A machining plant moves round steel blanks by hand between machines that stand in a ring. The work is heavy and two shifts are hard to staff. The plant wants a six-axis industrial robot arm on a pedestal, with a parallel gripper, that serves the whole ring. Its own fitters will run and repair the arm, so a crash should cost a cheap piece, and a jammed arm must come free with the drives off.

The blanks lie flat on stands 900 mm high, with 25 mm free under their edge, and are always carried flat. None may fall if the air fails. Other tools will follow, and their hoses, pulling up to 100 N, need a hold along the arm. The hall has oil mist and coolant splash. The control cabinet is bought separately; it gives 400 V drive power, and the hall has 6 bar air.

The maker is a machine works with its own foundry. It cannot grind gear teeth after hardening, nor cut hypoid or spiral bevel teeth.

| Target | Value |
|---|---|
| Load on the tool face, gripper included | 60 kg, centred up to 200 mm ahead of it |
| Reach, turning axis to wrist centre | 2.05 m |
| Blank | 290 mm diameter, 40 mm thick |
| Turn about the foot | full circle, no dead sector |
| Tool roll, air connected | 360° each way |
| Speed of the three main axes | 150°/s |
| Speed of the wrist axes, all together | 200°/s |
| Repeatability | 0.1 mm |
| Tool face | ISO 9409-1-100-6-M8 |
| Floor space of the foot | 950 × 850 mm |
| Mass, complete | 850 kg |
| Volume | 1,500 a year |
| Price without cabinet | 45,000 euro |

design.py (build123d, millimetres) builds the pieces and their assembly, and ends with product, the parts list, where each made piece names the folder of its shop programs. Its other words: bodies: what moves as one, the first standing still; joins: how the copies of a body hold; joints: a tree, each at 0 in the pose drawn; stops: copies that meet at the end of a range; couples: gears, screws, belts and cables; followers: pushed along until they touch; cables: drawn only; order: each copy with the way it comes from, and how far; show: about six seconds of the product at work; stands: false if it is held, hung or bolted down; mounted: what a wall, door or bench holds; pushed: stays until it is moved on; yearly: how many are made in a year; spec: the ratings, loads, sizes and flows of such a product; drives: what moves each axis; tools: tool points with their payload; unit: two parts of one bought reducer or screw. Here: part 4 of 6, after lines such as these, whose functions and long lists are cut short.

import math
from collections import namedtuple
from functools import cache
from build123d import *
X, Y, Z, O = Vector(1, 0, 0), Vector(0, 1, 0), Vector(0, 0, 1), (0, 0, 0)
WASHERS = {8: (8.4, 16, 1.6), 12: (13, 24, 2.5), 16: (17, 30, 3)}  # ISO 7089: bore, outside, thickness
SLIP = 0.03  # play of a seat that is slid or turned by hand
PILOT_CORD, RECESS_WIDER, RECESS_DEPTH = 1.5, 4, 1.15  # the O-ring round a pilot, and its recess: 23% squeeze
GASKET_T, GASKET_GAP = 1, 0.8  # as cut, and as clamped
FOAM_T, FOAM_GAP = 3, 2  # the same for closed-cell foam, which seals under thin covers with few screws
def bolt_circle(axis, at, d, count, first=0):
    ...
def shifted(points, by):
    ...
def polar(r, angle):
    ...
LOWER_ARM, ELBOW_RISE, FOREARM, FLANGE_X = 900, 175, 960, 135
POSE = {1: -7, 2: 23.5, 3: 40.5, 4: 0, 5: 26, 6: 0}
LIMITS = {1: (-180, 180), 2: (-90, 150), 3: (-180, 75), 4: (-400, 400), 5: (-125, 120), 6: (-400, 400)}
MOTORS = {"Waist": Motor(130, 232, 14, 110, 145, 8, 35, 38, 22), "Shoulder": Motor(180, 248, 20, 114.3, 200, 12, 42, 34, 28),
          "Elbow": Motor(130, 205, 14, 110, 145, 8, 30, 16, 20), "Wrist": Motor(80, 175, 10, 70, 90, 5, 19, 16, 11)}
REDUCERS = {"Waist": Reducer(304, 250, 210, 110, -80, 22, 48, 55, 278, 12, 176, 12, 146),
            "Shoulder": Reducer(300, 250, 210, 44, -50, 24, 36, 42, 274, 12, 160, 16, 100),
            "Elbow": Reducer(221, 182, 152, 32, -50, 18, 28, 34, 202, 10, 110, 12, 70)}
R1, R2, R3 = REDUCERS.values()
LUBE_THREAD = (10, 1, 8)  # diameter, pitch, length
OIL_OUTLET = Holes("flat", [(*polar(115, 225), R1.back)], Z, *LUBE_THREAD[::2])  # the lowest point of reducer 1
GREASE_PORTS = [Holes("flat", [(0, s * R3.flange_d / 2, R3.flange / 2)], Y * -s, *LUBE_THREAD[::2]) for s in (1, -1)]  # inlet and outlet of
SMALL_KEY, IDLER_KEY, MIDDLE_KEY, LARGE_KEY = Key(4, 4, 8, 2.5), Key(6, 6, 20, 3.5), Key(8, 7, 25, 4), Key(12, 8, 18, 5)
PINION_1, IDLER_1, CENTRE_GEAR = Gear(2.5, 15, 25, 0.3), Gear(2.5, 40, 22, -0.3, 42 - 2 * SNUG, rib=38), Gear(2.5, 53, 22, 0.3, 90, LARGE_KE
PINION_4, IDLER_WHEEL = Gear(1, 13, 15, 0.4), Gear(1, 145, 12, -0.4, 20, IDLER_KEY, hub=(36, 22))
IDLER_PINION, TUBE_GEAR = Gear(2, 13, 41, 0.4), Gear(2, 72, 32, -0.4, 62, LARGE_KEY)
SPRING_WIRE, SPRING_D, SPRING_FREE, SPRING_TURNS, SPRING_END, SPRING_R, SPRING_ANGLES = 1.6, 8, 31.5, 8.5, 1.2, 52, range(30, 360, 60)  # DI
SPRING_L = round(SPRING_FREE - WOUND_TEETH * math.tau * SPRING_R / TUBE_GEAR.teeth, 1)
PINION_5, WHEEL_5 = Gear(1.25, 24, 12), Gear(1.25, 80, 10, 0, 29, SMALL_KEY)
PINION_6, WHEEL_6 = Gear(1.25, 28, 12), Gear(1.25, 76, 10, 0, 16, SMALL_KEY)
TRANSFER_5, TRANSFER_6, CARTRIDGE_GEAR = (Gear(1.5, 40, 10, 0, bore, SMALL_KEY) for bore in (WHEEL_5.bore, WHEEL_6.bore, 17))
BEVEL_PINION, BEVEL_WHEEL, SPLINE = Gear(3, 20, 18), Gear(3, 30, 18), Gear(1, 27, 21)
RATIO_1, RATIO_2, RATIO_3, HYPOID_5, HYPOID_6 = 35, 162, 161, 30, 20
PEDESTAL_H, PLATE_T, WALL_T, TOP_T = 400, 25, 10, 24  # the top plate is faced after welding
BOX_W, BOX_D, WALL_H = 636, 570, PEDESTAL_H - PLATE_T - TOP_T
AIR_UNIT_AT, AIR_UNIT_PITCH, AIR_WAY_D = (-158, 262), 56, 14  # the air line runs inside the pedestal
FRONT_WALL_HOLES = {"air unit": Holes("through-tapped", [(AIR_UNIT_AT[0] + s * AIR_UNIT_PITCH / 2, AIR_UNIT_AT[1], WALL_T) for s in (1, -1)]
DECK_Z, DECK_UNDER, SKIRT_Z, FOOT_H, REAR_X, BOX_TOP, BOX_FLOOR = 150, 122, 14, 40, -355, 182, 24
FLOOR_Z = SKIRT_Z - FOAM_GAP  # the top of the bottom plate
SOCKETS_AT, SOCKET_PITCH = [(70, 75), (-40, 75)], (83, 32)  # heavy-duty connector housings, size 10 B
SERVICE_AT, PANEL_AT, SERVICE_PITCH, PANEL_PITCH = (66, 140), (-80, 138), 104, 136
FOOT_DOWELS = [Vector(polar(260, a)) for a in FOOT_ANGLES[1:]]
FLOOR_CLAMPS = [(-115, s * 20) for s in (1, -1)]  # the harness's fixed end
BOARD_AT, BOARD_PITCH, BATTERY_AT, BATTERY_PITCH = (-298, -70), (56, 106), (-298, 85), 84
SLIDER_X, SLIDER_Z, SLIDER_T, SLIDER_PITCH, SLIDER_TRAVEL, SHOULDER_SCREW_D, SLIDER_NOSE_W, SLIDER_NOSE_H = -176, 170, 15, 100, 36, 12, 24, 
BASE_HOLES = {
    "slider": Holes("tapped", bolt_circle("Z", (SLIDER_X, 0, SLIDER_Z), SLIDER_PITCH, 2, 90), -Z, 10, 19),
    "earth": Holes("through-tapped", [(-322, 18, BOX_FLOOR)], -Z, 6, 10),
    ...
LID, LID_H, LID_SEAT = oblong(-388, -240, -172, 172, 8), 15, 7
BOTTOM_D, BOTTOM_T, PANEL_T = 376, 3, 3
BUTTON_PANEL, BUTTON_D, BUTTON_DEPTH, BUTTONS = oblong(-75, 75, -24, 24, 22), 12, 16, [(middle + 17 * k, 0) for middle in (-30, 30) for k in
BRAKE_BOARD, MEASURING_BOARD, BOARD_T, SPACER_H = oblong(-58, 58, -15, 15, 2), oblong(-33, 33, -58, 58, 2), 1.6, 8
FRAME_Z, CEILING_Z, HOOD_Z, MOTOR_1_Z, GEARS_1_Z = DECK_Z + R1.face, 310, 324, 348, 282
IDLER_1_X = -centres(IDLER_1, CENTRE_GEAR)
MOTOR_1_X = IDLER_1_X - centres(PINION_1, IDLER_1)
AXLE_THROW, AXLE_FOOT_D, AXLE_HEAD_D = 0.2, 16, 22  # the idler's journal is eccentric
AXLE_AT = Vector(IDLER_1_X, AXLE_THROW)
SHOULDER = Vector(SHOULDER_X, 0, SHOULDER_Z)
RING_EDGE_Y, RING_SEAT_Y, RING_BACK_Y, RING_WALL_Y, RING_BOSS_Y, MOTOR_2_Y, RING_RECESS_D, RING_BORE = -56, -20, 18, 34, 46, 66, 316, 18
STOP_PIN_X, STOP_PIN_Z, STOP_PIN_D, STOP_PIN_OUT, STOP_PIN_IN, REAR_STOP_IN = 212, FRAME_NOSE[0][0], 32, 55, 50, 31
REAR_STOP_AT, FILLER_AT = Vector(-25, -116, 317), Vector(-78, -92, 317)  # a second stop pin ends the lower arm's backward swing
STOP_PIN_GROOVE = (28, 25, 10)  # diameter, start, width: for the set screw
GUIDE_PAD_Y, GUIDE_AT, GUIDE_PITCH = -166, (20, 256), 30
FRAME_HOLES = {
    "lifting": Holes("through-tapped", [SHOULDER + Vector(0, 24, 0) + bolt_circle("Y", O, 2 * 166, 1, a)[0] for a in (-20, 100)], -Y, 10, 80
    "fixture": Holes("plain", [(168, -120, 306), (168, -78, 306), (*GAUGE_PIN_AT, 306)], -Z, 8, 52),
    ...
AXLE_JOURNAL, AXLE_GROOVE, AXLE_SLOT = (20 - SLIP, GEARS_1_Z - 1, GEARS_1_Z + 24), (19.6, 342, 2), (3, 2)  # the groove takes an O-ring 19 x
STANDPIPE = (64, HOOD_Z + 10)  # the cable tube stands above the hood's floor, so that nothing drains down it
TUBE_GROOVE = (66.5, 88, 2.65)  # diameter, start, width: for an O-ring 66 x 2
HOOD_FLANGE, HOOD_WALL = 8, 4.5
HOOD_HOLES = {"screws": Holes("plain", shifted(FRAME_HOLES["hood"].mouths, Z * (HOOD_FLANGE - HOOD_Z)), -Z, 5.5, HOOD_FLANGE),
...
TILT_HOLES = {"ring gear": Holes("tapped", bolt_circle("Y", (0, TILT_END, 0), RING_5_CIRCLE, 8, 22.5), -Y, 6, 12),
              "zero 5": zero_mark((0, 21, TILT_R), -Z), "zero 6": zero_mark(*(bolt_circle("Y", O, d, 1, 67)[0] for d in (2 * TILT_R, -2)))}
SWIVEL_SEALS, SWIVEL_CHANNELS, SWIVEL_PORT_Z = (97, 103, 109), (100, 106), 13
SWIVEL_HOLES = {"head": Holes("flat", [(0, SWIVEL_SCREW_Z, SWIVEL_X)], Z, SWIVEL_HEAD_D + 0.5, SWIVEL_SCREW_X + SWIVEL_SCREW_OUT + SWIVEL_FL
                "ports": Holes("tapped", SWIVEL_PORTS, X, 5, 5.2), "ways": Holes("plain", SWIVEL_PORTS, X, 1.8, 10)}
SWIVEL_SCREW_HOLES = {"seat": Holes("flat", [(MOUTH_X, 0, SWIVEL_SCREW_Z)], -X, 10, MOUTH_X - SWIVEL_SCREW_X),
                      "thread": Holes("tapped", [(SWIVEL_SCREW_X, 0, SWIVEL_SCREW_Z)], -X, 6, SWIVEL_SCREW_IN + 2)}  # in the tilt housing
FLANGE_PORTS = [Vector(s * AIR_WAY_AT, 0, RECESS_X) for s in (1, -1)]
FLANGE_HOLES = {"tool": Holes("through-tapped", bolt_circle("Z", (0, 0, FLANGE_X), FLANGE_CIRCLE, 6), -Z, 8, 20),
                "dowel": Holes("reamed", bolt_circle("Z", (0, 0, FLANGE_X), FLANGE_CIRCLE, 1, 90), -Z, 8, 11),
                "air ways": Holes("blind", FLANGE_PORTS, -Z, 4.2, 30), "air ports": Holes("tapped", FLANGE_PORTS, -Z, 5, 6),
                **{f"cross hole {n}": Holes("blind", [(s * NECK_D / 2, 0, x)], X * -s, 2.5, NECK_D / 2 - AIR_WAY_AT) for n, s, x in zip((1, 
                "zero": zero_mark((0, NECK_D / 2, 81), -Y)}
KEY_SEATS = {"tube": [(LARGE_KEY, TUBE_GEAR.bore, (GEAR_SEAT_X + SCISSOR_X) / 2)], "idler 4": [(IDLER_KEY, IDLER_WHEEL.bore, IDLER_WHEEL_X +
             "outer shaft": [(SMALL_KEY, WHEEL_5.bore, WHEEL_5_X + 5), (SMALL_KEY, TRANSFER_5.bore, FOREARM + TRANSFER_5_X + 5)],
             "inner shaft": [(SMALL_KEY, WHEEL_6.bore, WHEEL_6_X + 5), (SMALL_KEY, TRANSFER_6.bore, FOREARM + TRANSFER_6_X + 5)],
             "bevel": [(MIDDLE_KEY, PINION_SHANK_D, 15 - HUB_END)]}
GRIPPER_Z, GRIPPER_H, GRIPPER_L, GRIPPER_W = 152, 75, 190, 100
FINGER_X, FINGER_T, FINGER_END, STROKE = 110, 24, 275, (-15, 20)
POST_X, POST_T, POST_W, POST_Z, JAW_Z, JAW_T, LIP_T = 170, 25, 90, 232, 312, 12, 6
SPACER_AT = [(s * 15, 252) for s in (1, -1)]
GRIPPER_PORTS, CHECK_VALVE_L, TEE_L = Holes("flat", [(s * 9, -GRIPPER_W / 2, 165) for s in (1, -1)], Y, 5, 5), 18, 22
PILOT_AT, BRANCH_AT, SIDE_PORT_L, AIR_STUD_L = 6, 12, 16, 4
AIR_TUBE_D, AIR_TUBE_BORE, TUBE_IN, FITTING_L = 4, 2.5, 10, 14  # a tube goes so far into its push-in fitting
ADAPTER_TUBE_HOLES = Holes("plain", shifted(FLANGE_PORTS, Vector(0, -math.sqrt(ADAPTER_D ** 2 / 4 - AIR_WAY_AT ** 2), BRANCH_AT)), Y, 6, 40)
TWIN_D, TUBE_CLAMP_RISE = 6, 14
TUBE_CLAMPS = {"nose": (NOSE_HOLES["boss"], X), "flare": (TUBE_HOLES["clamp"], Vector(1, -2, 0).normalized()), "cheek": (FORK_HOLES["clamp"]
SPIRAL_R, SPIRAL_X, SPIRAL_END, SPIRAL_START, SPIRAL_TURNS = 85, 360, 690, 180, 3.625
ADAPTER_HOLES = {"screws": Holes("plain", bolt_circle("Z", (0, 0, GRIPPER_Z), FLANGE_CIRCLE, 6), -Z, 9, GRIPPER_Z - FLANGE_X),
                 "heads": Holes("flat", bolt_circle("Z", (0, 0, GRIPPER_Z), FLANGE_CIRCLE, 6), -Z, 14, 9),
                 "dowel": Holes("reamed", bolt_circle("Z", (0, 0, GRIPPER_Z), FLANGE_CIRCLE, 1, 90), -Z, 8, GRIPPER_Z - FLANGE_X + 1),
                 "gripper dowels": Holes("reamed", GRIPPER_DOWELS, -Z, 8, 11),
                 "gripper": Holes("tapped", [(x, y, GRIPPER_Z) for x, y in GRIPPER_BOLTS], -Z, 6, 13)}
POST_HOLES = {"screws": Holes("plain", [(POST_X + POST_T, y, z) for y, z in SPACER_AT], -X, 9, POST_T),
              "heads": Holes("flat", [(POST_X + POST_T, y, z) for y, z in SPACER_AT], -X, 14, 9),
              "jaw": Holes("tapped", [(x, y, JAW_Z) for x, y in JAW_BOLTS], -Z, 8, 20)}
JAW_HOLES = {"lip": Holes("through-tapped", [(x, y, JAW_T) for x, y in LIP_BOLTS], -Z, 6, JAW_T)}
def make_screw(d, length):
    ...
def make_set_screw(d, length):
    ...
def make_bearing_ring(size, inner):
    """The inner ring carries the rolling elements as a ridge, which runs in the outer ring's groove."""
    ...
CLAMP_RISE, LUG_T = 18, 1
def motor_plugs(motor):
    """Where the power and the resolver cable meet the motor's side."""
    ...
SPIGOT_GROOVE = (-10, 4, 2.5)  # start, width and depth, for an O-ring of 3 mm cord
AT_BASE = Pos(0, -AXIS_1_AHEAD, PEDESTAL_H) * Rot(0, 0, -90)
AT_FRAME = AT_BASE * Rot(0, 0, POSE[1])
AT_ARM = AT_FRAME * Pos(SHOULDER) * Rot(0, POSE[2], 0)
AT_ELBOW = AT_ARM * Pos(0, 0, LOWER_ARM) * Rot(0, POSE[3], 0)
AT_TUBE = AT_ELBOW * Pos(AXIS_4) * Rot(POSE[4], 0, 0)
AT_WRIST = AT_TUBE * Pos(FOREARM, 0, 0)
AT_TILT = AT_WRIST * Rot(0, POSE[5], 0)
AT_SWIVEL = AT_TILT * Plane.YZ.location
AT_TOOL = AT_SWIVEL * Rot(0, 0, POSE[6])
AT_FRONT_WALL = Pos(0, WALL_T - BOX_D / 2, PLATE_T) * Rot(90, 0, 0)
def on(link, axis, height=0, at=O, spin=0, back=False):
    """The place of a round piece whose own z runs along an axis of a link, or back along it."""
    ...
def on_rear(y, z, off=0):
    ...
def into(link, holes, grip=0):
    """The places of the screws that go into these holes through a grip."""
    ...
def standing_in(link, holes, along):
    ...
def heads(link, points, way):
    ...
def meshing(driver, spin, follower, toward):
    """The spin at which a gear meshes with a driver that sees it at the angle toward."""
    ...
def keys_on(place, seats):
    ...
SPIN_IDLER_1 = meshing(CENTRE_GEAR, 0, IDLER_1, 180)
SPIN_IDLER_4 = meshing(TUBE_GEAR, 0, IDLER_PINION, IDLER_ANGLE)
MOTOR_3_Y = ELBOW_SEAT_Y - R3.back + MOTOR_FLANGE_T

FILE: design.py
# axis: size, body, link, direction, height, centre, whether it points back, spin of the case, spin of the pinion
MOTOR_SEATS = {1: ("Waist", "frame", AT_FRAME, "Z", MOTOR_1_Z, X * MOTOR_1_X, True, 90, meshing(IDLER_1, SPIN_IDLER_1, PINION_1, 180)),
               2: ("Shoulder", "frame", AT_FRAME, "Y", MOTOR_2_Y, SHOULDER, True, -90, 0),
               3: ("Elbow", "elbow", AT_ELBOW, "Y", MOTOR_3_Y, O, True, 90, 0),
               4: ("Wrist", "elbow", AT_ELBOW, "X", HOUSING_X, WRIST_MOTORS[0], False, 180, meshing(IDLER_WHEEL, SPIN_IDLER_4, PINION_4, MOTOR_4_ANGLE)),
               5: ("Wrist", "elbow", AT_ELBOW, "X", HOUSING_X, WRIST_MOTORS[1], False, 0, meshing(WHEEL_5, 0, PINION_5, MOTOR_5_ANGLE)),
               6: ("Wrist", "elbow", AT_ELBOW, "X", HOUSING_X, WRIST_MOTORS[2], False, 0, meshing(WHEEL_6, 0, PINION_6, MOTOR_6_ANGLE))}
AT_MOTOR = {n: on(link, axis, h, at, spin, back) for n, (_, _, link, axis, h, at, back, spin, _) in MOTOR_SEATS.items()}
AT_PINION = {n: on(link, axis, h, at, spin, back) for n, (_, _, link, axis, h, at, back, _, spin) in MOTOR_SEATS.items()}
AT_REDUCER = {1: on(AT_BASE, "Z", DECK_Z), 2: on(AT_FRAME, "Y", RING_SEAT_Y, SHOULDER, back=True), 3: on(AT_ELBOW, "Y", ELBOW_SEAT_Y, back=True)}
AT_OUTPUT = {1: on(AT_FRAME, "Z", DECK_Z), 2: on(AT_ARM, "Y", RING_SEAT_Y, back=True), 3: on(AT_ARM, "Y", ELBOW_SEAT_Y, Z * LOWER_ARM, back=True)}
AT_SHAFTS, AT_IDLER_4 = on(AT_TUBE, "X"), on(AT_ELBOW, "X", 0, IDLER_4, SPIN_IDLER_4)
AT_HYPOID = [on(AT_WRIST, "X", 0, at, meshing(TRANSFER_5, 0, CARTRIDGE_GEAR, CARTRIDGE_ANGLE + 180 * k)) for k, at in enumerate(CARTRIDGES)]
AT_BEVEL = on(AT_TILT, "Y", spin=180 / BEVEL_PINION.teeth - 90, back=True)
AT_SPRINGS = [on(on(AT_TUBE, "X", SCISSOR_X, spin=angle), "Y", -SPRING_L / 2, X * SPRING_R) for angle in SPRING_ANGLES]
AT_BRACKET, AT_SLIDER = on(AT_ELBOW, "X", NOSE_X, (0, *BRACKET_AT)), AT_BASE * Pos(SLIDER_X, 0, SLIDER_Z)
AT_FINGERS = [AT_TOOL, AT_TOOL * Rot(0, 0, 180)]
AT_CHECK_VALVES = [AT_TOOL * Plane(port, Z, -Y).location for port in GRIPPER_PORTS.mouths]
AT_GUIDES = [AT_FRAME * Plane((GUIDE_AT[0], GUIDE_PAD_Y, GUIDE_AT[1]), X, -Y).location * Rot(0, 0, 180),
             AT_ARM * Plane((ARM_GUIDE_AT[0], ARM_GUIDE_Y, ARM_GUIDE_AT[1]), X, -Y).location]

BEARING_SIZES = {"6001": (12, 28, 8, 22), "6004": (20, 42, 12, 69), "6806 C3": (30, 42, 7, 26), "NJ202": (15, 35, 11, 48), "32004": (20, 42, 15, 97), "32906": (30, 47, 12, 72),
                 "32908": (40, 62, 15, 160), "32910": (50, 72, 15, 190), "32914": (70, 100, 20, 490), "32917": (85, 120, 23, 790)}  # bore, outside, width, grams
BEARING_KINDS = {"6": ("ball", 0.5), "3": ("tapered roller", 0.5), "N": ("cylindrical roller", 0.25)}  # with the inner ring's share of the mass
BEARINGS = {"Idler 1 bearing": ("6004", "frame", "idler 1", [on(AT_FRAME, "Z", GEARS_1_Z - 2 + 14 * k, X * IDLER_1_X) for k in range(2)]),
            "Idler 4 bearing": ("NJ202", "idler 4", "elbow", [on(AT_ELBOW, "X", NOSE_X, IDLER_4, back=True), on(AT_ELBOW, "X", IDLER_FRONT_X, IDLER_4)]),
            "Tube rear bearing": ("32914", "forearm", "elbow", [on(AT_TUBE, "X", REAR_BEARING_X)]),
            "Tube front bearing": ("32917", "forearm", "elbow", [on(AT_TUBE, "X", FRONT_BEARING_X)]),
            "Outer shaft bearing": ("6806 C3", "shaft 5", "forearm", [on(AT_TUBE, "X", x) for x in (TUBE_GEAR_X, TUBE_END - SHAFT_SEAT[1])]),
            "Inner shaft rear bearing": ("6001", "shaft 6", "elbow", [on(AT_TUBE, "X", NOSE_X - 8)]),
            "Inner shaft front bearing": ("6001", "shaft 6", "forearm", [on(AT_WRIST, "X", CENTRE_BOSS_X)]),
            "Cartridge 5 bearing": ("32004", "hypoid 5", "forearm", [on(AT_WRIST, "X", x, CARTRIDGES[0]) for x in (CARTRIDGE_X, CARTRIDGE_END - 15)]),
            "Cartridge 6 bearing": ("32004", "hypoid 6", "forearm", [on(AT_WRIST, "X", x, CARTRIDGES[1]) for x in (CARTRIDGE_X, CARTRIDGE_END - 15)]),
            "Tilt bearing": ("32908", "forearm", "tilt", [on(AT_WRIST, "Y", TILT_BEARING_Y)]),
            "Bevel head bearing": ("32910", "bevel", "tilt", [on(AT_WRIST, "Y", HUB_END)]),
            "Bevel tail bearing": ("32908", "bevel", "forearm", [on(AT_WRIST, "Y", TAIL_END)]),
            "Flange front bearing": ("32906", "flange", "tilt", [on(AT_TILT, "X", FLANGE_FRONT_X)]),
            "Flange rear bearing": ("32906", "flange", "tilt", [on(AT_TILT, "X", FLANGE_REAR_X - 12)])}
FINGERS = list(zip(("left finger", "right finger"), AT_FINGERS))
# name: thread, length, [(body, places)]
SCREWS = {"Air unit screw": (6, 12, [("ground", into(AT_FRONT_WALL, FRONT_WALL_HOLES["air unit"], 3))]),
          "Foot screw": (16, 65, [("ground", into(AT_BASE, BASE_HOLES["foot"], 3))]),
          "Lid screw": (6, 20, [("ground", into(AT_BASE, BASE_HOLES["lid"], LID_SEAT + GASKET_GAP))]),
          "Bottom screw": (6, 12, [("ground", into(AT_BASE, BASE_HOLES["bottom plate"], BOTTOM_T + FOAM_GAP))]),
          "Socket screw": (4, 12, [("ground", into(AT_BASE, BASE_HOLES["sockets"], 4))]),
          "Panel screw": (4, 12, [("ground", into(AT_BASE, BASE_HOLES["panels"], PANEL_T + FOAM_GAP))]),
          "Board screw": (3, 16, [("ground", into(AT_BASE, BASE_HOLES["board"], SPACER_H + BOARD_T))]),
          "Battery screw": (4, 12, [("ground", into(AT_BASE, BASE_HOLES["battery"], 3))]),
          "Case 1 screw": (12, 45, [("ground", into(AT_BASE, BASE_HOLES["reducer"], R1.flange))]),
          "Output 1 screw": (12, 160, [("frame", into(AT_FRAME, FRAME_HOLES["reducer 1"], R1.face - R1.back + 4))]),
          "Motor 1 screw": (8, 30, [("frame", into(AT_FRAME, FRAME_HOLES["motor 1"], MOTORS["Waist"].flange))]),
          "Hood screw": (5, 16, [("frame", into(AT_FRAME, FRAME_HOLES["hood"], HOOD_FLANGE + FOAM_GAP))]),
          "Case 2 screw": (12, 45, [("frame", into(AT_FRAME, FRAME_HOLES["reducer 2"], R2.flange))]),
          "Motor 2 screw": (12, 40, [("frame", into(AT_FRAME, FRAME_HOLES["motor 2"], MOTORS["Shoulder"].flange))]),
          "Output 2 screw": (16, 55, [("lower arm", into(AT_ARM, HUB_2_SEATS, WASHERS[16][2]))]),
          "Output 3 screw": (12, 50, [("lower arm", into(AT_ARM, HUB_3_SEATS, WASHERS[12][2]))]),
          "Guide screw": (6, 10, [(body, into(link, holes["guide"], GUIDE_T)) for body, link, holes in (("frame", AT_FRAME, FRAME_HOLES), ("lower arm", AT_ARM, ARM_HOLES))]),
          "Bracket screw": (6, 16, [("elbow", into(AT_ELBOW, MOTOR_PLATE_HOLES["bracket"], GUIDE_T))]),
          "Case 3 screw": (10, 40, [("elbow", into(AT_ELBOW, HOUSING_HOLES["reducer"], R3.flange))]),
          "Motor flange screw": (8, 30, [("elbow", heads(AT_ELBOW, bolt_circle("Y", Y * MOTOR_3_Y, MOTOR_FLANGE_CIRCLE, 4), -Y))]),
          "Motor 3 screw": (8, 25, [("elbow", heads(AT_ELBOW, bolt_circle("Y", Y * (MOTOR_3_Y + MOTORS["Elbow"].flange), MOTORS["Elbow"].circle, 4, 45), -Y))]),
          "Wrist motor screw": (5, 20, [("elbow", into(AT_ELBOW, MOTOR_PLATE_HOLES["motors"], MOTORS["Wrist"].flange))]),
          "Nose screw": (10, 70, [("elbow", into(AT_ELBOW, HOUSING_HOLES["nose"], NOSE_SEAT_X - HOUSING_X))]),
          "Plate screw": (6, 20, [("elbow", into(AT_ELBOW, MOTOR_PLATE_HOLES["heads"], -MOTOR_PLATE_HOLES["heads"].depth))]),
          "Cover screw": (6, 25, [("elbow", into(AT_ELBOW, HOUSING_HOLES["cover"], COVER_SEAT + GASKET_GAP))]),
          "Rod screw": (8, 25, [("elbow", into(AT_ELBOW, HOUSING_HOLES["rod"], ROD_FOOT_T))]),
          "Block screw": (10, 70, [("elbow", into(AT_ELBOW, HOUSING_HOLES["stop block"], BLOCK_H - BLOCK_HOLES["heads"].depth))]),
          "Valve screw": (4, 10, [("elbow", heads(AT_BRACKET, shifted(VALVE_BOLTS, Y * -GUIDE_T), Y))]),
          "Shoulder damper screw": (16, 60, [("lower arm", into(AT_ARM, ARM_HOLES["shoulder dampers"], DAMPERS["Shoulder"][3]))]),
          "Elbow damper screw": (12, 40, [("lower arm", into(AT_ARM, ARM_HOLES["elbow dampers"], DAMPERS["Elbow"][3]))]),
          "Earth screw": (6, 10, [(body, into(link, holes["earth"], LUG_T)) for body, link, holes in (("ground", AT_BASE, BASE_HOLES), ("lower arm", AT_ARM, ARM_HOLES))]),
          "Wrist screw": (8, 40, [("forearm", into(AT_TUBE, TUBE_HOLES["wrist"], WRIST_SEAT_X - WRIST_BACK + WASHERS[8][2]))]),
          "Cartridge screw": (5, 20, [("forearm", into(AT_WRIST, FORK_HOLES["cartridges"], POCKET_X - CARTRIDGE_X))]),
          "Side cover screw": (5, 12, [("forearm", into(AT_WRIST, FORK_HOLES["cover"], 4.5))]),
          "Cap screw": (5, 12, [("forearm", into(AT_WRIST, FORK_HOLES["cap"], 3))]),
          "Ring gear screw": (6, 20, [("tilt", into(AT_TILT, TILT_HOLES["ring gear"], 10))]),
          "Adapter screw": (8, 20, [("flange", into(AT_TOOL, ADAPTER_HOLES["heads"], -9))]),
          "Gripper screw": (6, 80, [("flange", into(AT_TOOL, ADAPTER_HOLES["gripper"], GRIPPER_H - 6))]),
          "Post screw": (8, 70, [(body, into(at, POST_HOLES["heads"], -9)) for body, at in FINGERS]),
          "Jaw screw": (8, 35, [(body, into(at, POST_HOLES["jaw"], JAW_T + LIP_T)) for body, at in FINGERS]),

          "Lip screw": (6, 16, [(body, into(at * Pos(0, 0, JAW_Z), JAW_HOLES["lip"], LIP_T)) for body, at in FINGERS])}
# name: thread, length, body, link, holes, how far behind their mouths the tips bear
SET_SCREWS = {"Pin set screw": (8, 20, "frame", AT_FRAME, FRAME_HOLES["pin screw"], FRAME_HOLES["pin screw"].mouths[0][0] - STOP_PIN_X - STOP_PIN_GROOVE[0] / 2),
              "Axle set screw": (6, 8, "frame", AT_FRAME, FRAME_HOLES["axle screw"], FRAME_HOLES["axle screw"].mouths[0][0] - IDLER_1_X - (AXLE_HEAD_D - SLIP) / 2)}
AT_DRAIN = standing_in(AT_REDUCER[1], OIL_OUTLET, -X)
SPIGOT_RING = Pos(0, 0, SPIGOT_GROOVE[0] + SPIGOT_GROOVE[1] / 2)
# piece, body, places
LAYOUT = [
    ("Floor plate", "ground", [Pos()]),
    ("Front wall", "ground", [AT_FRONT_WALL]),
    ("Rear wall", "ground", [Rot(0, 0, 180) * AT_FRONT_WALL]),
    ("Side wall", "ground", [on(Rot(0, 0, a), "X", BOX_W / 2 - WALL_T, Z * PLATE_T) for a in (0, 180)]),
    ("Top plate", "ground", [Pos(0, 0, PEDESTAL_H - TOP_T)]),
    ("Air unit", "ground", [AT_FRONT_WALL * Pos(*AIR_UNIT_AT, WALL_T)]),
    ("Base", "ground", [AT_BASE]),
    ("Foot dowel", "ground", [AT_BASE * Pos(p - Z * 20) for p in FOOT_DOWELS]),
    ("Foot washer", "ground", into(AT_BASE, BASE_HOLES["foot"])),
    ("Drain elbow", "ground", [AT_DRAIN]),
    ("Drain cock", "ground", into(AT_BASE, BASE_HOLES["drain cock"])),
    ("Box lid", "ground", [on(AT_BASE, "Z", BOX_TOP + GASKET_GAP)]),
    ("Lid gasket", "ground", [on(AT_BASE, "Z", BOX_TOP)]),
    ("Service gasket", "ground", [on_rear(*SERVICE_AT)]),
    ("Panel gasket", "ground", [on_rear(*PANEL_AT)]),
    ("Stop slider", "slider", [AT_SLIDER]),
    ("Slider screw", "ground", into(AT_BASE, BASE_HOLES["slider"])),
    ("Earth lug", "ground", [standing_in(AT_BASE, BASE_HOLES["earth"], X)]),
    ("Earth lug", "lower arm", [standing_in(AT_ARM, ARM_HOLES["earth"], Z)]),
    *[("Harness clamp", body, [standing_in(link, holes["clamp"], along)])
      for body, link, holes, along in (("frame", AT_FRAME, FRAME_HOLES, X), ("lower arm", AT_ARM, ARM_HOLES, Z), ("elbow", AT_ELBOW, HOUSING_HOLES, X))],
    ("Harness clamp", "ground", [AT_BASE * Pos(*at, FLOOR_Z) for at in FLOOR_CLAMPS]),
    ("Clamp nut", "ground", [on(AT_BASE, "Z", FLOOR_Z - BOTTOM_T, at, back=True) for at in FLOOR_CLAMPS]),
    ("Bottom plate", "ground", [on(AT_BASE, "Z", FLOOR_Z - BOTTOM_T)]),
    ("Bottom gasket", "ground", [on(AT_BASE, "Z", SKIRT_Z - FOAM_T)]),
    ("Air grommet", "ground", [on(AT_BASE, "Z", FLOOR_Z) * Rot(180, 0, 0)]),
    ("Service lid", "ground", [on_rear(*SERVICE_AT, FOAM_GAP)]),
    ("Button panel", "ground", [on_rear(*PANEL_AT, FOAM_GAP)]),
    ("Brake button", "ground", [on_rear(*PANEL_AT, FOAM_GAP) * Pos(*at) for at in BUTTONS]),
    ("Button nut", "ground", [on_rear(*PANEL_AT, FOAM_GAP) * Pos(*at, -3) for at in BUTTONS]),
    ("Brake board", "ground", [on_rear(*PANEL_AT, FOAM_GAP) * Pos(0, 0, -BUTTON_DEPTH) * Rot(180, 0, 0)]),
    ("Power socket", "ground", [on_rear(*SOCKETS_AT[0])]),
    ("Shoulder socket", "ground", [on_rear(*SOCKETS_AT[1])]),
    ("Signal socket", "ground", into(AT_BASE, BASE_HOLES["signal socket"])),
    ("Board spacer", "ground", into(AT_BASE, BASE_HOLES["board"])),
    ("Measuring board", "ground", [AT_BASE * Pos(*BOARD_AT, BOX_FLOOR + SPACER_H)]),
    ("Battery", "ground", [AT_BASE * Pos(*BATTERY_AT, BOX_FLOOR)]),
    *[row for n, fixed, moving, driven in ((1, "ground", "frame", "centre gear"), (2, "frame", "lower arm", "rotor 2"), (3, "elbow", "lower arm", "rotor 3")) for row in (
        (f"Reducer {n} case", fixed, [AT_REDUCER[n]]), (f"Reducer {n} output", moving, [AT_OUTPUT[n]]), (f"Reducer {n} input", driven, [AT_OUTPUT[n]]),
        (f"Reducer {n} O-ring", fixed, [AT_REDUCER[n] * SPIGOT_RING]))],
    *[(f"{size} motor {part}", f"rotor {n}" if part == "rotor" else body, [AT_MOTOR[n]]) for n, (size, body, *_) in MOTOR_SEATS.items() for part in ("stator", "rotor", "brake", "resolver")],
    *[(f"{size} motor O-ring", body, [AT_MOTOR[n] * Pos(0, 0, RECESS_DEPTH / 2)]) for n, (size, body, *_) in MOTOR_SEATS.items()],
    ("Frame O-ring", "frame", [on(AT_FRAME, "Z", FRAME_Z + RECESS_DEPTH / 2)]),
    *[(f"Pinion {n}", f"rotor {n}", [AT_PINION[n]]) for n in PINIONS],
    ("Frame", "frame", [AT_FRAME]),
    ("Centre gear", "centre gear", [on(AT_FRAME, "Z", GEARS_1_Z)]),
    ("Idler gear", "idler 1", [on(AT_FRAME, "Z", GEARS_1_Z, X * IDLER_1_X, SPIN_IDLER_1)]),
    ("Idler axle", "frame", [AT_FRAME * Pos(AXLE_AT)]),
    ("Idler spacer", "frame", [on(AT_FRAME, "Z", GEARS_1_Z + 10, X * IDLER_1_X)]),
    ("Axle O-ring", "frame", [on(AT_FRAME, "Z", AXLE_GROOVE[1] + AXLE_GROOVE[2] / 2, AXLE_AT)]),
    ("Cable tube", "frame", [AT_FRAME]),
    ("Cable tube O-ring", "frame", [on(AT_FRAME, "Z", TUBE_GROOVE[1] + TUBE_GROOVE[2] / 2)]),
    ("Hood gasket", "frame", [on(AT_FRAME, "Z", HOOD_Z)]),
    ("Cable hood", "frame", [on(AT_FRAME, "Z", HOOD_Z + FOAM_GAP)]),
    *[(name, "frame", [on(AT_FRAME, "Z", HOOD_Z + FOAM_GAP - HOOD_WALL) * Pos(HOOD_HOLES[way].mouths[0])]) for name, way in (("Harness grommet", "arm harness"), ("Lead grommet", "motor leads"))],
    ("Stop pin", "frame", [AT_FRAME * Pos(STOP_PIN_X, 0, STOP_PIN_Z), on(AT_FRAME, "Z", STOP_PIN_IN - REAR_STOP_IN, REAR_STOP_AT, back=True)]),
    ("Oil plug", "frame", into(AT_FRAME, FRAME_HOLES["plugs"]) + into(AT_FRAME, FRAME_HOLES["filler"])),
    ("Oil plug", "forearm", into(on(AT_WRIST, "Y"), SIDE_COVER_HOLES["plug"])),
    ("Oil plug", "elbow", into(AT_ELBOW, NOSE_HOLES["plugs"])),
    ("Grease plug", "elbow", [into(AT_REDUCER[3], port)[0] for port in GREASE_PORTS]),
    *[("Hose guide", body, [at]) for body, at in zip(("frame", "lower arm"), AT_GUIDES)],
    ("Coupling bracket", "elbow", [AT_BRACKET]),
    ("Tool valve", "elbow", [AT_BRACKET]),
    ("Bracket grommet", "elbow", heads(AT_BRACKET, [(x, GUIDE_T - BRACKET_DROP, z) for x, z in BRACKET_PORTS], Y)),
    ("Stop block", "elbow", [on(AT_ELBOW, "Y", ELBOW_SEAT_Y, spin=BLOCK_ANGLE, back=True)]),
    ("Block dowel", "elbow", into(AT_ELBOW, HOUSING_HOLES["block dowels"], -BLOCK_DOWEL_L / 2)),
    ("Lower arm", "lower arm", [AT_ARM]),
    ("Output 2 washer", "lower arm", into(AT_ARM, HUB_2_SEATS)),
    ("Output 3 washer", "lower arm", into(AT_ARM, HUB_3_SEATS)),
    ("Shoulder damper", "lower arm", heads(AT_ARM, DAMPERS_2, -Y)),
    ("Elbow damper", "lower arm", heads(AT_ARM, DAMPERS_3, -Y)),
    ("Elbow housing", "elbow", [AT_ELBOW]),
    ("Elbow cover", "elbow", [AT_ELBOW * SPLIT.location * Pos(0, 0, GASKET_GAP)]),
    ("Cover gasket", "elbow", [AT_ELBOW * SPLIT.location]),
    ("Harness gland", "elbow", into(AT_ELBOW, HOUSING_HOLES["gland"])),
    ("Motor flange", "elbow", [on(AT_ELBOW, "Y", ELBOW_SEAT_Y - R3.back)]),
    ("Motor plate", "elbow", [AT_ELBOW]),
    ("Nose", "elbow", [AT_ELBOW]),
    ("Nose dowel", "elbow", [on(AT_ELBOW, "X", HOUSING_X - 9, (0, y, z)) for y, z in DOWELS]),
    ("Dowel", "forearm", [on(AT_TUBE, "X", TUBE_END - 10, (0, y, z)) for y, z in WRIST_DOWELS]),
    ("Dowel", "flange", into(AT_TOOL, FLANGE_HOLES["dowel"], -10) + into(AT_TOOL, ADAPTER_HOLES["gripper dowels"], -10)),
    ("Rod foot", "elbow", [on(AT_ELBOW, "Z", STRUT_Z)]),
    ("Strut", "elbow", [AT_ELBOW * Pos(x, ROD_Y, STRUT_Z) for x in STRUTS_X]),
    ("Hose rod", "elbow", [AT_ELBOW * Pos(0, ROD_Y, ROD_Z)]),
    ("Idler pinion", "idler 4", [AT_IDLER_4]),
    ("Idler wheel", "idler 4", [AT_IDLER_4 * Pos(0, 0, IDLER_WHEEL_X)]),
    ("Idler shim", "idler 4", [AT_IDLER_4 * Pos(0, 0, NOSE_X)]),
    ("Forearm tube", "forearm", [AT_TUBE]),
    ("Tube seal", "elbow", [on(AT_TUBE, "X", NOSE_END_X, back=True)]),
    ("Tube nut", "forearm", [on(AT_TUBE, "X", REAR_BEARING_X - 12)]),
    ("Tube gear", "forearm", [on(AT_TUBE, "X", TUBE_GEAR_X)]),
    ("Scissor gear", "forearm", [on(AT_TUBE, "X", SCISSOR_X)]),
    ("Scissor spring", "forearm", AT_SPRINGS),
    ("Large key", "forearm", keys_on(AT_SHAFTS, KEY_SEATS["tube"])),
    ("Outer shaft", "shaft 5", [AT_SHAFTS]),
    ("Inner shaft", "shaft 6", [AT_SHAFTS]),
    ("Outer shaft seal", "forearm", [on(AT_TUBE, "X", TUBE_GEAR_X + SHAFT_SEAL_SEAT[1], back=True), on(AT_TUBE, "X", TUBE_END - SHAFT_SEAL_SEAT[1])]),
    ("Inner shaft seal", "shaft 5", [on(AT_TUBE, "X", OUTER_SHAFT_X + INNER_SEAL_SEAT[1], back=True)]),
    ("Input gear 5", "shaft 5", [on(AT_TUBE, "X", WHEEL_5_X)]),
    ("Input gear 6", "shaft 6", [on(AT_TUBE, "X", WHEEL_6_X)]),
    ("Transfer gear 5", "shaft 5", [on(AT_WRIST, "X", TRANSFER_5_X)]),
    ("Transfer gear 6", "shaft 6", [on(AT_WRIST, "X", TRANSFER_6_X)]),
    ("Idler key", "idler 4", keys_on(AT_IDLER_4, KEY_SEATS["idler 4"])),
    ("Small key", "shaft 5", keys_on(AT_SHAFTS, KEY_SEATS["outer shaft"])),
    ("Small key", "shaft 6", keys_on(AT_SHAFTS, KEY_SEATS["inner shaft"])),
    ("Wrist fork", "forearm", [AT_WRIST]),
    ("Wrist washer", "forearm", into(AT_TUBE, TUBE_HOLES["wrist"], WRIST_SEAT_X - WRIST_BACK)),
    *[(name, "forearm", [on(AT_WRIST, "X", x, at, CARTRIDGE_ANGLE + 180 * (k + 1)) for k, at in enumerate(CARTRIDGES)]) for name, x in (("Cartridge", 0), ("Cartridge shim", POCKET_X - SHIM_T))],
    *[row for n, at, x in ((5, AT_HYPOID[0], TRANSFER_5_X), (6, AT_HYPOID[1], TRANSFER_6_X)) for row in (
        (f"Hypoid pinion {n}", f"hypoid {n}", [at]), ("Cartridge gear", f"hypoid {n}", [at * Pos(0, 0, x)]), ("Shaft nut", f"hypoid {n}", [at * Pos(0, 0, CARTRIDGE_X - 6)]),
        ("Small key", f"hypoid {n}", keys_on(at, [(SMALL_KEY, CARTRIDGE_GEAR.bore, x + CARTRIDGE_GEAR.width / 2)])))],
    ("Hypoid ring 5", "tilt", [on(AT_TILT, "Y")]),
    ("Hypoid ring 6", "bevel", [AT_BEVEL]),
    ("Bevel pinion", "bevel", [AT_BEVEL]),
    ("Middle key", "bevel", keys_on(AT_BEVEL, KEY_SEATS["bevel"])),
    *[(f"Thrust bearing {ring}", body, [AT_BEVEL * Pos(0, 0, -RING_6_BACK)]) for ring, body in (("inner", "bevel"), ("outer", "forearm"))],
    ("Trunnion shim", "bevel", [AT_BEVEL * Pos(0, 0, -TAIL_END - SHIM_T)]),
    ("Clamp washer", "bevel", [AT_BEVEL * Pos(0, 0, -TAIL_END)]),
    ("Shaft nut", "bevel", [AT_BEVEL * Pos(0, 0, WASHER_T + 6 - TAIL_END) * Rot(180, 0, 0)]),
    ("Side cover", "forearm", [on(AT_WRIST, "Y")]),
    ("Side cover O-ring", "forearm", [on(AT_WRIST, "Y", SIDE_COVER_GROOVE[1] + SIDE_COVER_GROOVE[2] / 2)]),
    ("Bearing cap", "forearm", [on(AT_WRIST, "Y")]),
    ("Cap O-ring", "forearm", [on(AT_WRIST, "Y", CAP_GROOVE[1] + CAP_GROOVE[2] / 2)]),
    ("Preload shim", "forearm", [on(AT_WRIST, "Y", TILT_BEARING_Y + 15)]),
    ("Ring 5 shim", "tilt", [on(AT_TILT, "Y", TILT_END)]),
    ("Ring 6 shim", "forearm", [on(AT_WRIST, "Y", THRUST_Y)]),
    ("Bevel shim", "flange", [on(AT_TILT, "X", FLANGE_REAR_X)]),
    ("Right tilt seal", "forearm", [on(AT_WRIST, "Y", -SEAL_Y, back=True)]),
    ("Left tilt seal", "forearm", [on(AT_WRIST, "Y", SEAL_Y)]),
    ("Tilt housing", "tilt", [AT_TILT]),
    ("Flange seal", "tilt", [on(AT_TILT, "X", FLANGE_SEAL_X + 4, back=True)]),
    ("Sealing cap", "tilt", [on(AT_TILT, "X", -MOUTH_X)]),
    ("Flange shaft", "flange", [AT_TOOL]),
    ("Bevel wheel", "flange", [on(AT_TILT, "X", back=True)]),
    ("Flange washer", "flange", [on(AT_TILT, "X", FLANGE_REAR_X - 15)]),
    ("Shaft nut", "flange", [on(AT_TILT, "X", FLANGE_REAR_X - 21)]),
    *[("Tube clamp", body, [standing_in(link, *TUBE_CLAMPS[name])]) for name, body, link in (("nose", "elbow", AT_ELBOW), ("flare", "forearm", AT_TUBE), ("cheek", "forearm", AT_WRIST))],
    ("Swivel screw", "tilt", into(AT_TILT, SWIVEL_SCREW_HOLES["thread"])),
    ("Air swivel", "tilt", [AT_SWIVEL]),
    ("Swivel O-ring", "tilt", [on(AT_TILT, "X", x) for x in SWIVEL_SEALS]),
    ("Swivel fitting", "tilt", into(AT_SWIVEL, SWIVEL_HOLES["ports"])),
    ("Flange elbow", "flange", [AT_TOOL * Plane(port, -Y, Z).location for port in FLANGE_PORTS]),
    ("Adapter", "flange", [AT_TOOL]),
    ("Gripper body", "flange", [AT_TOOL]),
    ("Check valve", "flange", AT_CHECK_VALVES),
    ("Pilot tee", "flange", [at * Pos(0, 0, CHECK_VALVE_L) for at in AT_CHECK_VALVES]),
    *[row for body, at in FINGERS for row in (
        ("Gripper finger", body, [at]), ("Jaw spacer", body, [on(at, "X", FINGER_X + FINGER_T, (0, y, z)) for y, z in SPACER_AT]), ("Jaw post", body, [at]),
        ("Jaw", body, [on(at, "Z", JAW_Z)]), ("Jaw lip", body, [on(at, "Z", JAW_Z + JAW_T)]))],
    *[(f"{name} {ring}", body, places) for name, (_, inner, outer, places) in BEARINGS.items() for ring, body in (("inner", inner), ("outer", outer))],
    *[(name, body, into(link, holes, length - tip)) for name, (_, length, body, link, holes, tip) in SET_SCREWS.items()],
    *[(name, body, places) for name, (_, _, rows) in SCREWS.items() for body, places in rows]]


def copies(name, piece):
    return [place * piece for listed, _, places in LAYOUT if listed == name for place in places]


def screws(name):
    return copies(name, make_screw(*SCREWS[name][:2]))


def set_screws(name):
    return copies(name, make_set_screw(*SET_SCREWS[name][:2]))


def rings(name, ring):
    return copies(f"{name} {ring}", make_bearing_ring(BEARINGS[name][0], ring == "inner"))


# ================================================================ words for the product
NAMED = {}
for listed, carrier, its_places in LAYOUT:
    for _ in its_places:
        NAMED.setdefault(listed, []).append((f"{listed}-{len(NAMED.get(listed, [])) + 1}", carrier))


def every(*names):
    """All copies of these pieces; a name with a number stands for itself."""
    return [copy for name in names for copy, _ in NAMED.get(name, [(name, None)])]


def spot(link, *point):
    return [round(v, 3) for v in (link * Pos(Vector(*point))).position]


def heading(link, way):
    return [round(v, 6) for v in ((link * Pos(way)).position - link.position).normalized()]


def put(names, link=None, way=None, travel=60):
    step = {"put": every(*names.split(", "))}
    return step if link is None else {**step, "from": heading(link, way), "travel": travel}


def put_by(names, link, *moves):
    return {"put": every(*names.split(", ")), "path": [[round(v * move.length, 3) for v in heading(link, move)] for move in moves]}


def one_by_one(name, travel=40, way=Z):
    """Each copy comes in along its own axis; copies that point the same way share a step."""
    ways = {}
    for copy, place in zip(every(name), [p for listed, _, places in LAYOUT if listed == name for p in places]):
        ways.setdefault(tuple(round(v, 4) + 0 for v in heading(place, way)), []).append(copy)
    return [{"put": group, "from": list(w), "travel": travel} for w, group in ways.items()]


def screw_in(*names):
    return [step for name in names for step in one_by_one(name, SCREWS[name][1] + 5)]


def bearing(name, number, link, way, travel=60):
    return put(f"{name} inner-{number}, {name} outer-{number}", link, way, travel)


def group(name, *steps):
    return {"group": name, "steps": list(steps)}


def motor_copy(axis, part):
    return f"{MOTOR_SEATS[axis][0]} motor {part}-{max(axis - 3, 1)}"


def motor_with(axis, pinion):
    return [group(f"motor {axis}", put(", ".join(motor_copy(axis, part) for part in ("stator", "rotor", "brake", "resolver"))), put(pinion, AT_MOTOR[axis], Z, 40),
                  put(motor_copy(axis, "O-ring"), AT_MOTOR[axis], Z, 120)),
            put(f"@motor {axis}", AT_MOTOR[axis], -Z, 130 if axis < 4 else 70)]

def hinge(name, carrier, moves, link, at, axis, number=None):
    joint = {"name": name, "type": "hinge", "on": carrier, "moves": moves, "at": spot(link, at), "axis": heading(link, axis)}
    return {**joint, "range": [limit - POSE[number] for limit in LIMITS[number]]} if number else joint


def gears(follows, drive, follower, driver, between, sense=-1):
    return {"follows": follows, "drive": drive, "ratio": sense * driver.teeth / follower.teeth, "between": between}


LINKS = {"ground": AT_BASE, "frame": AT_FRAME, "lower arm": AT_ARM, "elbow": AT_ELBOW, "forearm": AT_TUBE, "tilt": AT_SWIVEL, "flange": AT_TOOL}


def course(runs):
    """Body, place and direction at each point of runs of (body, point, point, ...), each in its link's frame."""
    stations = [(body, Vector(spot(LINKS[body], p))) for body, *points in runs for p in points]
    legs = [(b - a).normalized() for (_, a), (_, b) in zip(stations, stations[1:])]
    ways = [legs[0], *((u + v).normalized() for u, v in zip(legs, legs[1:])), legs[-1]]
    return [(body, p, way) for (body, p), way in zip(stations, ways)]


def cable(d, finish, *runs):
    return {"d": d, "finish": finish, "through": [[body, list(p), [round(v, 4) for v in way]] for body, p, way in course(runs)]}


def through_axis_1(start, x, y, lane, rise=0):
    """From the rear box through a clamp on the bottom plate, and up the cable tube at (x, y). Between this clamp and the hood's grommets half a metre
    of cable, rated for a twist of 360 degrees a metre either way, takes up axis 1."""
    clamp_x, z = FLOOR_CLAMPS[0][0], FLOOR_Z + CLAMP_RISE + rise
    return (("ground", *start, (-205, lane * 1.4, 62 + rise), (-166, lane * 1.1, 51 + rise), (clamp_x - 12, lane, z), (clamp_x + 12, lane, z), (x - 54, lane, z - 3), (x - 16, (y * 3 + lane) / 4, 45), (x, y, 84), (x, y, 140)),
            ("frame", (x, y, 270), (x, y, STANDPIPE[1])))


# The middle of the harness: from the hood to a clamp on the shoulder ring, in a free loop into the lower arm, out to a second clamp, and in a rolling loop
# to a third under the elbow. Each loop is long enough for its axis's whole range. Its three strands share a wear sleeve that is not drawn
HARNESS = [("frame", (-48, -8, 432), (-48, -8, 480), (-25, -9, 580), (50, -10, 660), (145, -10, 688), (175, -10, 688), (205, -10, 688), (280, -12, 672)),
           ("lower arm", (96, -14, 250), (108, -12, 330), (82, -4, 400), (18, 8, 424), (-40, 18, 390), (-48, 20, 322), (-20, -14, 276), (0, -72, 268),
            (0, -130, 290), (0, -175, 360), (0, -190, 470), (0, -180, 565), (0, -138, 628), (0, -112, 688), (0, -112, 715), (0, -112, 730)),
           ("elbow", (62, -106, -124), (0, -98, -141), (-70, -98, -128), (-122, -98, -102), (-156, -84, -72), (-174, -46, -62),
            (-166, -8, -84), (-138, 2, -120), (-90, -3, -135), (-50, -5, -133), (-25, -5, -133),
            (40, -5, -135), (135, -5, -150), (178, -5, -135), (194, -5, -99), (178, -5, -62), HARNESS_INLET + X * 32, HARNESS_INLET + X * 14, HARNESS_INLET - X * GLAND_DEPTH)]
BREAKOUTS = [(-290, 74, 76), (-290, -14, 78), (-285, 36, 80)]  # where the brake pairs join the cables of motor 1, of motor 2 and of the others
TOOL_BREAKOUT = (-245, -62, 52)  # where the tool valve's three cores join the cable of resolvers 3 to 6


def strand(dx, dy):
    """Runs that keep this far beside the middle of the harness."""
    side, last, runs = Vector(spot(AT_FRAME, dx, dy, 0)) - AT_FRAME.position, Z, []
    for body, p, way in course(HARNESS):
        side, last = side - (way + last) * (side.dot(way) / (1 + last.dot(way))), way
        runs.append((body, (LINKS[body].inverse() * Pos(p + side)).position))
    return runs


SIGNAL_STRAND = strand(2, 8.2)


def valve_port(x):
    return Vector(NOSE_X + VALVE_AT + 13, BRACKET_AT[0] + x, BRACKET_AT[1] + GUIDE_T - BRACKET_DROP + VALVE_PORT_RISE)


def up_to_the_valve(x):
    """Through a grommet of the bracket."""
    return shifted([(29, 0, -62), (29, 0, -29), (20.5, 0, -8.5), O], valve_port(x))


def round_axis_4(x, r, angle):
    return Vector(x, *polar(r, angle))


def through_clamp(name):
    holes, along = TUBE_CLAMPS[name]
    return shifted([along * -12, O, along * 12], Vector(holes.mouths[0]) - holes.way * TUBE_CLAMP_RISE)


TWIN_START, TWIN_END = valve_port(0) + X * 30, Vector(-86, 0, 98)  # where the twin tube parts for the valve's two ports, and for the swivel's
SPIRAL_STEPS = round(8 * SPIRAL_TURNS)
SPIRAL = [round_axis_4(SPIRAL_X + (SPIRAL_END - SPIRAL_X) * k / SPIRAL_STEPS, SPIRAL_R, SPIRAL_START + 45 * k) for k in range(SPIRAL_STEPS + 1)]
UP_THE_NOSE = [round_axis_4(*at) for at in ((260, 116, 252), (272, 106, 225), (271, 102, 190), (268, 106, 158), (277, 111, 140))]
OVER_THE_FLARE = [(-221, -44, 87), (-205, -82, 82), (-197, -105, 58), (-186, -114, 24), (-164, -119, 5)]
TWIN_TUBE = [("elbow", TWIN_START, *shifted(UP_THE_NOSE, AXIS_4), *through_clamp("nose"), *shifted([round_axis_4(344, 104, 146), *SPIRAL[:SPIRAL_STEPS // 2]], AXIS_4)),
             ("forearm", *SPIRAL[SPIRAL_STEPS // 2:], *through_clamp("flare"), *shifted([*OVER_THE_FLARE, *through_clamp("cheek"), (-71, -129, -1), (-25, -145, -6)], X * FOREARM)),
             ("tilt", (-149, -5, 28), (-130, 1, 72), TWIN_END)]


def gripper_tube(k):
    """From an elbow in the flange's recess out through the adapter, and round into the tee on a port of the gripper."""
    side, inlet = (1, -1)[k], Vector(GRIPPER_PORTS.mouths[k]) - Y * (CHECK_VALVE_L + TEE_L)
    bend = [(side * x, y, z) for x, y, z in ((16, -72, 146), (27, -81, 158), (30, -92, 169), (21, -101, 171), (11, -98, 167))]
    return cable(AIR_TUBE_D, AIR_LINE, ("flange", FLANGE_PORTS[k] + Vector(0, TUBE_IN - SIDE_PORT_L, BRANCH_AT), ADAPTER_TUBE_HOLES.mouths[k] + Y * 10, ADAPTER_TUBE_HOLES.mouths[k], *bend, inlet))


def pilot_tube(port, other, rise):
    """From the tee on one port, in a half circle over to the pilot of the other port's check valve."""
    start, end = (Vector(p) + Vector(0, -out, SIDE_PORT_L) for p, out in ((port, CHECK_VALVE_L + BRANCH_AT), (other, PILOT_AT)))
    bow = Plane((start + end) / 2 + Z * rise, start - end, (start - end).cross(Z))
    return cable(4, HOSE, ("flange", start, *(bow.from_local_coords(polar((start - end).length / 2, a)) for a in range(0, 181, 45)), end))


def plug_of(axis, which):
    link = MOTOR_SEATS[axis][2]
    return (link.inverse() * AT_MOTOR[axis] * Pos(motor_plugs(MOTORS[MOTOR_SEATS[axis][0]])[which])).position


def elbow_lead(axis, which):
    """From the junction to a motor's power (0) or resolver (1) plug."""
    x, plug = 79 + 14 * which, plug_of(axis, which)
    rise = [(x, -5, -32), (x, 12, 2), (x, 70, 42), (x - 4, 98, 85)]
    way = {3: [(x, 11, -48), (x, 60, -40), (82, 105, plug.Z)], 4: [*rise, (x - 14, 97, 145)], 5: [*rise, (x, 96, 160), (x - 16, 60, 212)], 6: rise}[axis]
    return cable(7 - 2 * which, LEAD, ("elbow", *way, plug))


ORANGE, BLACK, LEAD, EARTH, HOSE, AIR_LINE = "#d9772f paint", "#1c1c1c paint", "#c4661f rubber", "green rubber", "#8a8f94 plastic", "#d9772f plastic"
IRON, CAST_ALUMINIUM, ALUMINIUM, MILD, GEAR_STEEL, SHAFT_STEEL = ("ductile iron", "aluminium A356", "aluminium 6061-T6", "mild steel S235",
                                                                  "case-hardening steel 16MnCr5", "alloy steel 42CrMo4")
MADE = [(MILD, BLACK, "Floor plate, Top plate, Front wall, Rear wall, Side wall"),
        (IRON, ORANGE, "Base, Frame, Lower arm, Forearm tube"),
        (IRON, "steel", "Tilt housing"),
        (CAST_ALUMINIUM, ORANGE, "Box lid, Cable hood, Elbow housing, Elbow cover, Nose, Wrist fork, Side cover"),
        (MILD, ORANGE, "Bottom plate, Service lid, Button panel, Hose guide, Coupling bracket"),
        (ALUMINIUM, ORANGE, "Motor plate, Bearing cap, Stop block"),
        (ALUMINIUM, "aluminium", "Motor flange, Adapter, Jaw spacer, Jaw post, Jaw, Jaw lip, Cable tube"),
        ("structural steel S355", ORANGE, "Stop pin"), (SHAFT_STEEL, ORANGE, "Stop slider"),
        (SHAFT_STEEL, "steel", "Idler axle, Outer shaft, Inner shaft, Clamp washer, Cartridge"),
        (SHAFT_STEEL, "blackened steel", "Flange shaft"),
        (GEAR_STEEL, "steel", "Pinion 1, Pinion 4, Pinion 5, Pinion 6, Centre gear, Idler gear, Idler pinion, Idler wheel, Tube gear, Scissor gear, Input gear 5, Input gear 6, "
                              "Transfer gear 5, Transfer gear 6, Cartridge gear"),
        (MILD, "zinc steel", "Hose rod, Strut, Rod foot"), (MILD, "steel", "Ring 5 shim, Cartridge shim"),
        ("rubber NBR", "black rubber", "Cover gasket, Lid gasket"), ("foam", "black rubber", "Service gasket, Panel gasket, Bottom gasket, Hood gasket"),
        ("FR4", "green plastic", "Brake board, Measuring board"), (ALUMINIUM, "black anodised aluminium", "Air swivel")]
# name, torque rated and peak in N m, grams of stator, rotor, brake and resolver
MOTOR_UNITS = {"Waist": ("AC servo motor 130, 400 V 3.1 kW 7 A, 10 N m up to 3000 rpm, top speed 4500, with 24 V brake and resolver", 10, 30, (8200, 3000, 1400, 200)),
               "Shoulder": ("AC servo motor 180, 400 V 4.5 kW 20 A, 27 N m up to 1600 rpm, top speed 5000, with 24 V brake and resolver", 27, 68, (14000, 5600, 2800, 300)),
               "Elbow": ("AC servo motor 130, 400 V 2.5 kW 7 A, 9 N m up to 2650 rpm, top speed 5000, with 24 V brake and resolver", 9, 24, (7000, 2400, 1300, 200)),
               "Wrist": ("AC servo motor 80, 400 V 1.2 kW 3 A, 3.8 N m up to 3000 rpm, top speed 5000, with 24 V brake and resolver", 3.8, 11, (2500, 800, 450, 80))}
REDUCER_UNITS = {1: (f"hollow cycloidal reducer {RATIO_1}:1, 1960 N m, with main bearings and seal", (22000, 25000, 4500)),
                 2: (f"cycloidal reducer {RATIO_2}:1, 3720 N m, with main bearings and seal", (15000, 28000, 1000)),
                 3: (f"cycloidal reducer {RATIO_3}:1, 1225 N m, with main bearings and seal", (5000, 8900, 500))}
RATIOS = {1: RATIO_1 * CENTRE_GEAR.teeth / PINION_1.teeth, 2: RATIO_2, 3: RATIO_3, 4: IDLER_WHEEL.teeth / PINION_4.teeth * TUBE_GEAR.teeth / IDLER_PINION.teeth,
          5: WHEEL_5.teeth / PINION_5.teeth * HYPOID_5, 6: WHEEL_6.teeth / PINION_6.teeth * HYPOID_6 * BEVEL_WHEEL.teeth / BEVEL_PINION.teeth}
EFFICIENCY, SPEEDS = {1: 0.85, 2: 0.85, 3: 0.84, 4: 0.95, 5: 0.62, 6: 0.6}, {1: 175, 2: 175, 3: 175, 4: 250, 5: 250, 6: 360}
GEAR_LIMITS = {1: (1960, 4900), 2: (3720, 9300), 3: (1225, 3060), 4: (230, 460), 5: (230, 460), 6: (120, 240)}  # rated and peak, N m


def thread(d, pitch, start, end, male=True):
    return {"male": male, "d": d, "pitch": pitch, "from": list(Vector(start)), "to": list(Vector(end))}


def bought(name, grams, finish="steel", material="steel", threads=None):
    return {"bought": name, "grams": grams, "finish": finish, "material": material, **({"threads": threads} if threads else {})}


def rubber(name, grams):
    return bought(name, grams, "black rubber", "rubber FKM")


LUBE_STUD, AIR_STUD = thread(*LUBE_THREAD[:2], O, Z * -LUBE_THREAD[2]), thread(5, 0.8, O, Z * -AIR_STUD_L)
PIECES = {
    **{name: {"folder": name.lower().replace(" ", "_"), "material": material, "finish": finish} for material, finish, names in MADE for name in names.split(", ")},
    **{name: {"bought": f"ISO4762 M{d}x{length}", "finish": "blackened steel"} for name, (d, length, _) in SCREWS.items()},
    **{name: {"bought": f"ISO4026 M{d}x{length}", "finish": "blackened steel"} for name, (d, length, *_) in SET_SCREWS.items()},
    **{f"Thrust bearing {ring}": bought("needle thrust bearing AXK 6590 with two washers AS 6590", grams) for ring, grams in (("inner", 82), ("outer", 24))},
    **{f"{name} {ring}": bought(f"{kind} bearing {size}", BEARING_SIZES[size][3] * share)
       for name, (size, *_) in BEARINGS.items() for kind, inner in [BEARING_KINDS[size[0]]] for ring, share in (("inner", inner), ("outer", 1 - inner))},
    **{f"{size} motor {part}": bought(unit, grams, ORANGE if part == "stator" else "steel")
       for size, (unit, _, _, masses) in MOTOR_UNITS.items() for part, grams in zip(("stator", "rotor", "brake", "resolver"), masses)},
    **{f"Reducer {n} {part}": bought(unit, grams, "steel" if part == "input" else ORANGE)
       for n, (unit, masses) in REDUCER_UNITS.items() for part, grams in zip(("case", "output", "input"), masses)},
    **{f"Reducer {n} O-ring": rubber(f"O-ring {r.body_d - 2 * SPIGOT_GROOVE[2]:g} x 3 FKM", 9) for n, r in enumerate(REDUCERS.values(), 1)},
    **{f"Hypoid pinion {n}": bought(f"lapped hypoid reducer set {ratio}:1", 310, threads=[thread(20, 1, Z * (CARTRIDGE_X - 6.5), Z * CARTRIDGE_X)]) for n, ratio in ((5, HYPOID_5), (6, HYPOID_6))},
    **{f"Hypoid ring {n}": bought(f"lapped hypoid reducer set {ratio}:1", grams) for n, ratio, grams in ((5, HYPOID_5, 1215), (6, HYPOID_6, 1350))},
    **{f"{size} key": bought(f"parallel key DIN 6885 A {k.width}x{k.height}x{k.length}", grams) for size, k, grams in (("Small", SMALL_KEY, 1), ("Idler", IDLER_KEY, 5), ("Middle", MIDDLE_KEY, 8), ("Large", LARGE_KEY, 12))},
    **{name: bought("lapped bevel gear set, module 3, 20 and 30 teeth, case-hardened", grams) for name, grams in (("Bevel pinion", 735), ("Bevel wheel", 605))},
    "Cable tube O-ring": rubber("O-ring 66 x 2 FKM", 1), "Side cover O-ring": rubber("O-ring 157 x 1.5 FKM", 2),
    "Tube seal": rubber("shaft seal 100 x 120 x 12 FKM", 55), "Left tilt seal": rubber("shaft seal 140 x 160 x 10 FKM", 70), "Right tilt seal": rubber("shaft seal 140 x 155 x 10 FKM", 55),
    "Outer shaft seal": rubber("shaft seal 32 x 40 x 4 FKM", 3), "Inner shaft seal": rubber("shaft seal 18 x 24 x 3 FKM", 1),
    "Flange seal": rubber("shaft seal 38 x 48 x 4 FKM", 4), "Sealing cap": rubber("sealing cap 47 x 7 FKM", 12),
    "Air grommet": rubber("cable grommet for a 14 mm hole", 1), "Harness grommet": rubber("cable grommet for a 44 mm hole", 6), "Lead grommet": rubber("cable grommet for a 36 mm hole", 5),
    "Tube nut": bought("lock nut KM14 M70x2", 220, threads=[thread(70, 2, O, Z * 12, False)]),
    "Scissor spring": bought(f"compression spring DIN 2098, wire {SPRING_WIRE}, mean diameter {SPRING_D}, free length {SPRING_FREE}, ground ends", 4, material="spring steel"),
    "Shaft nut": bought("lock nut KM4 M20x1", 19, threads=[thread(20, 1, O, Z * 6, False)]),
    "Oil plug": bought("screw plug DIN 908 M16x1.5 with seal", 24, ORANGE, threads=[thread(16, 1.5, O, Z * -10)]),
    "Grease plug": bought("screw plug DIN 906 M10x1", 3, threads=[LUBE_STUD]),
    "Drain elbow": bought("banjo hose fitting M10x1 with seals and hose clip", 25, threads=[LUBE_STUD]),
    "Drain cock": bought("oil drain cock M16x1.5 with seal, cap, hose tail and clip", 60, ORANGE, threads=[thread(16, 1.5, O, Z * -10)]),
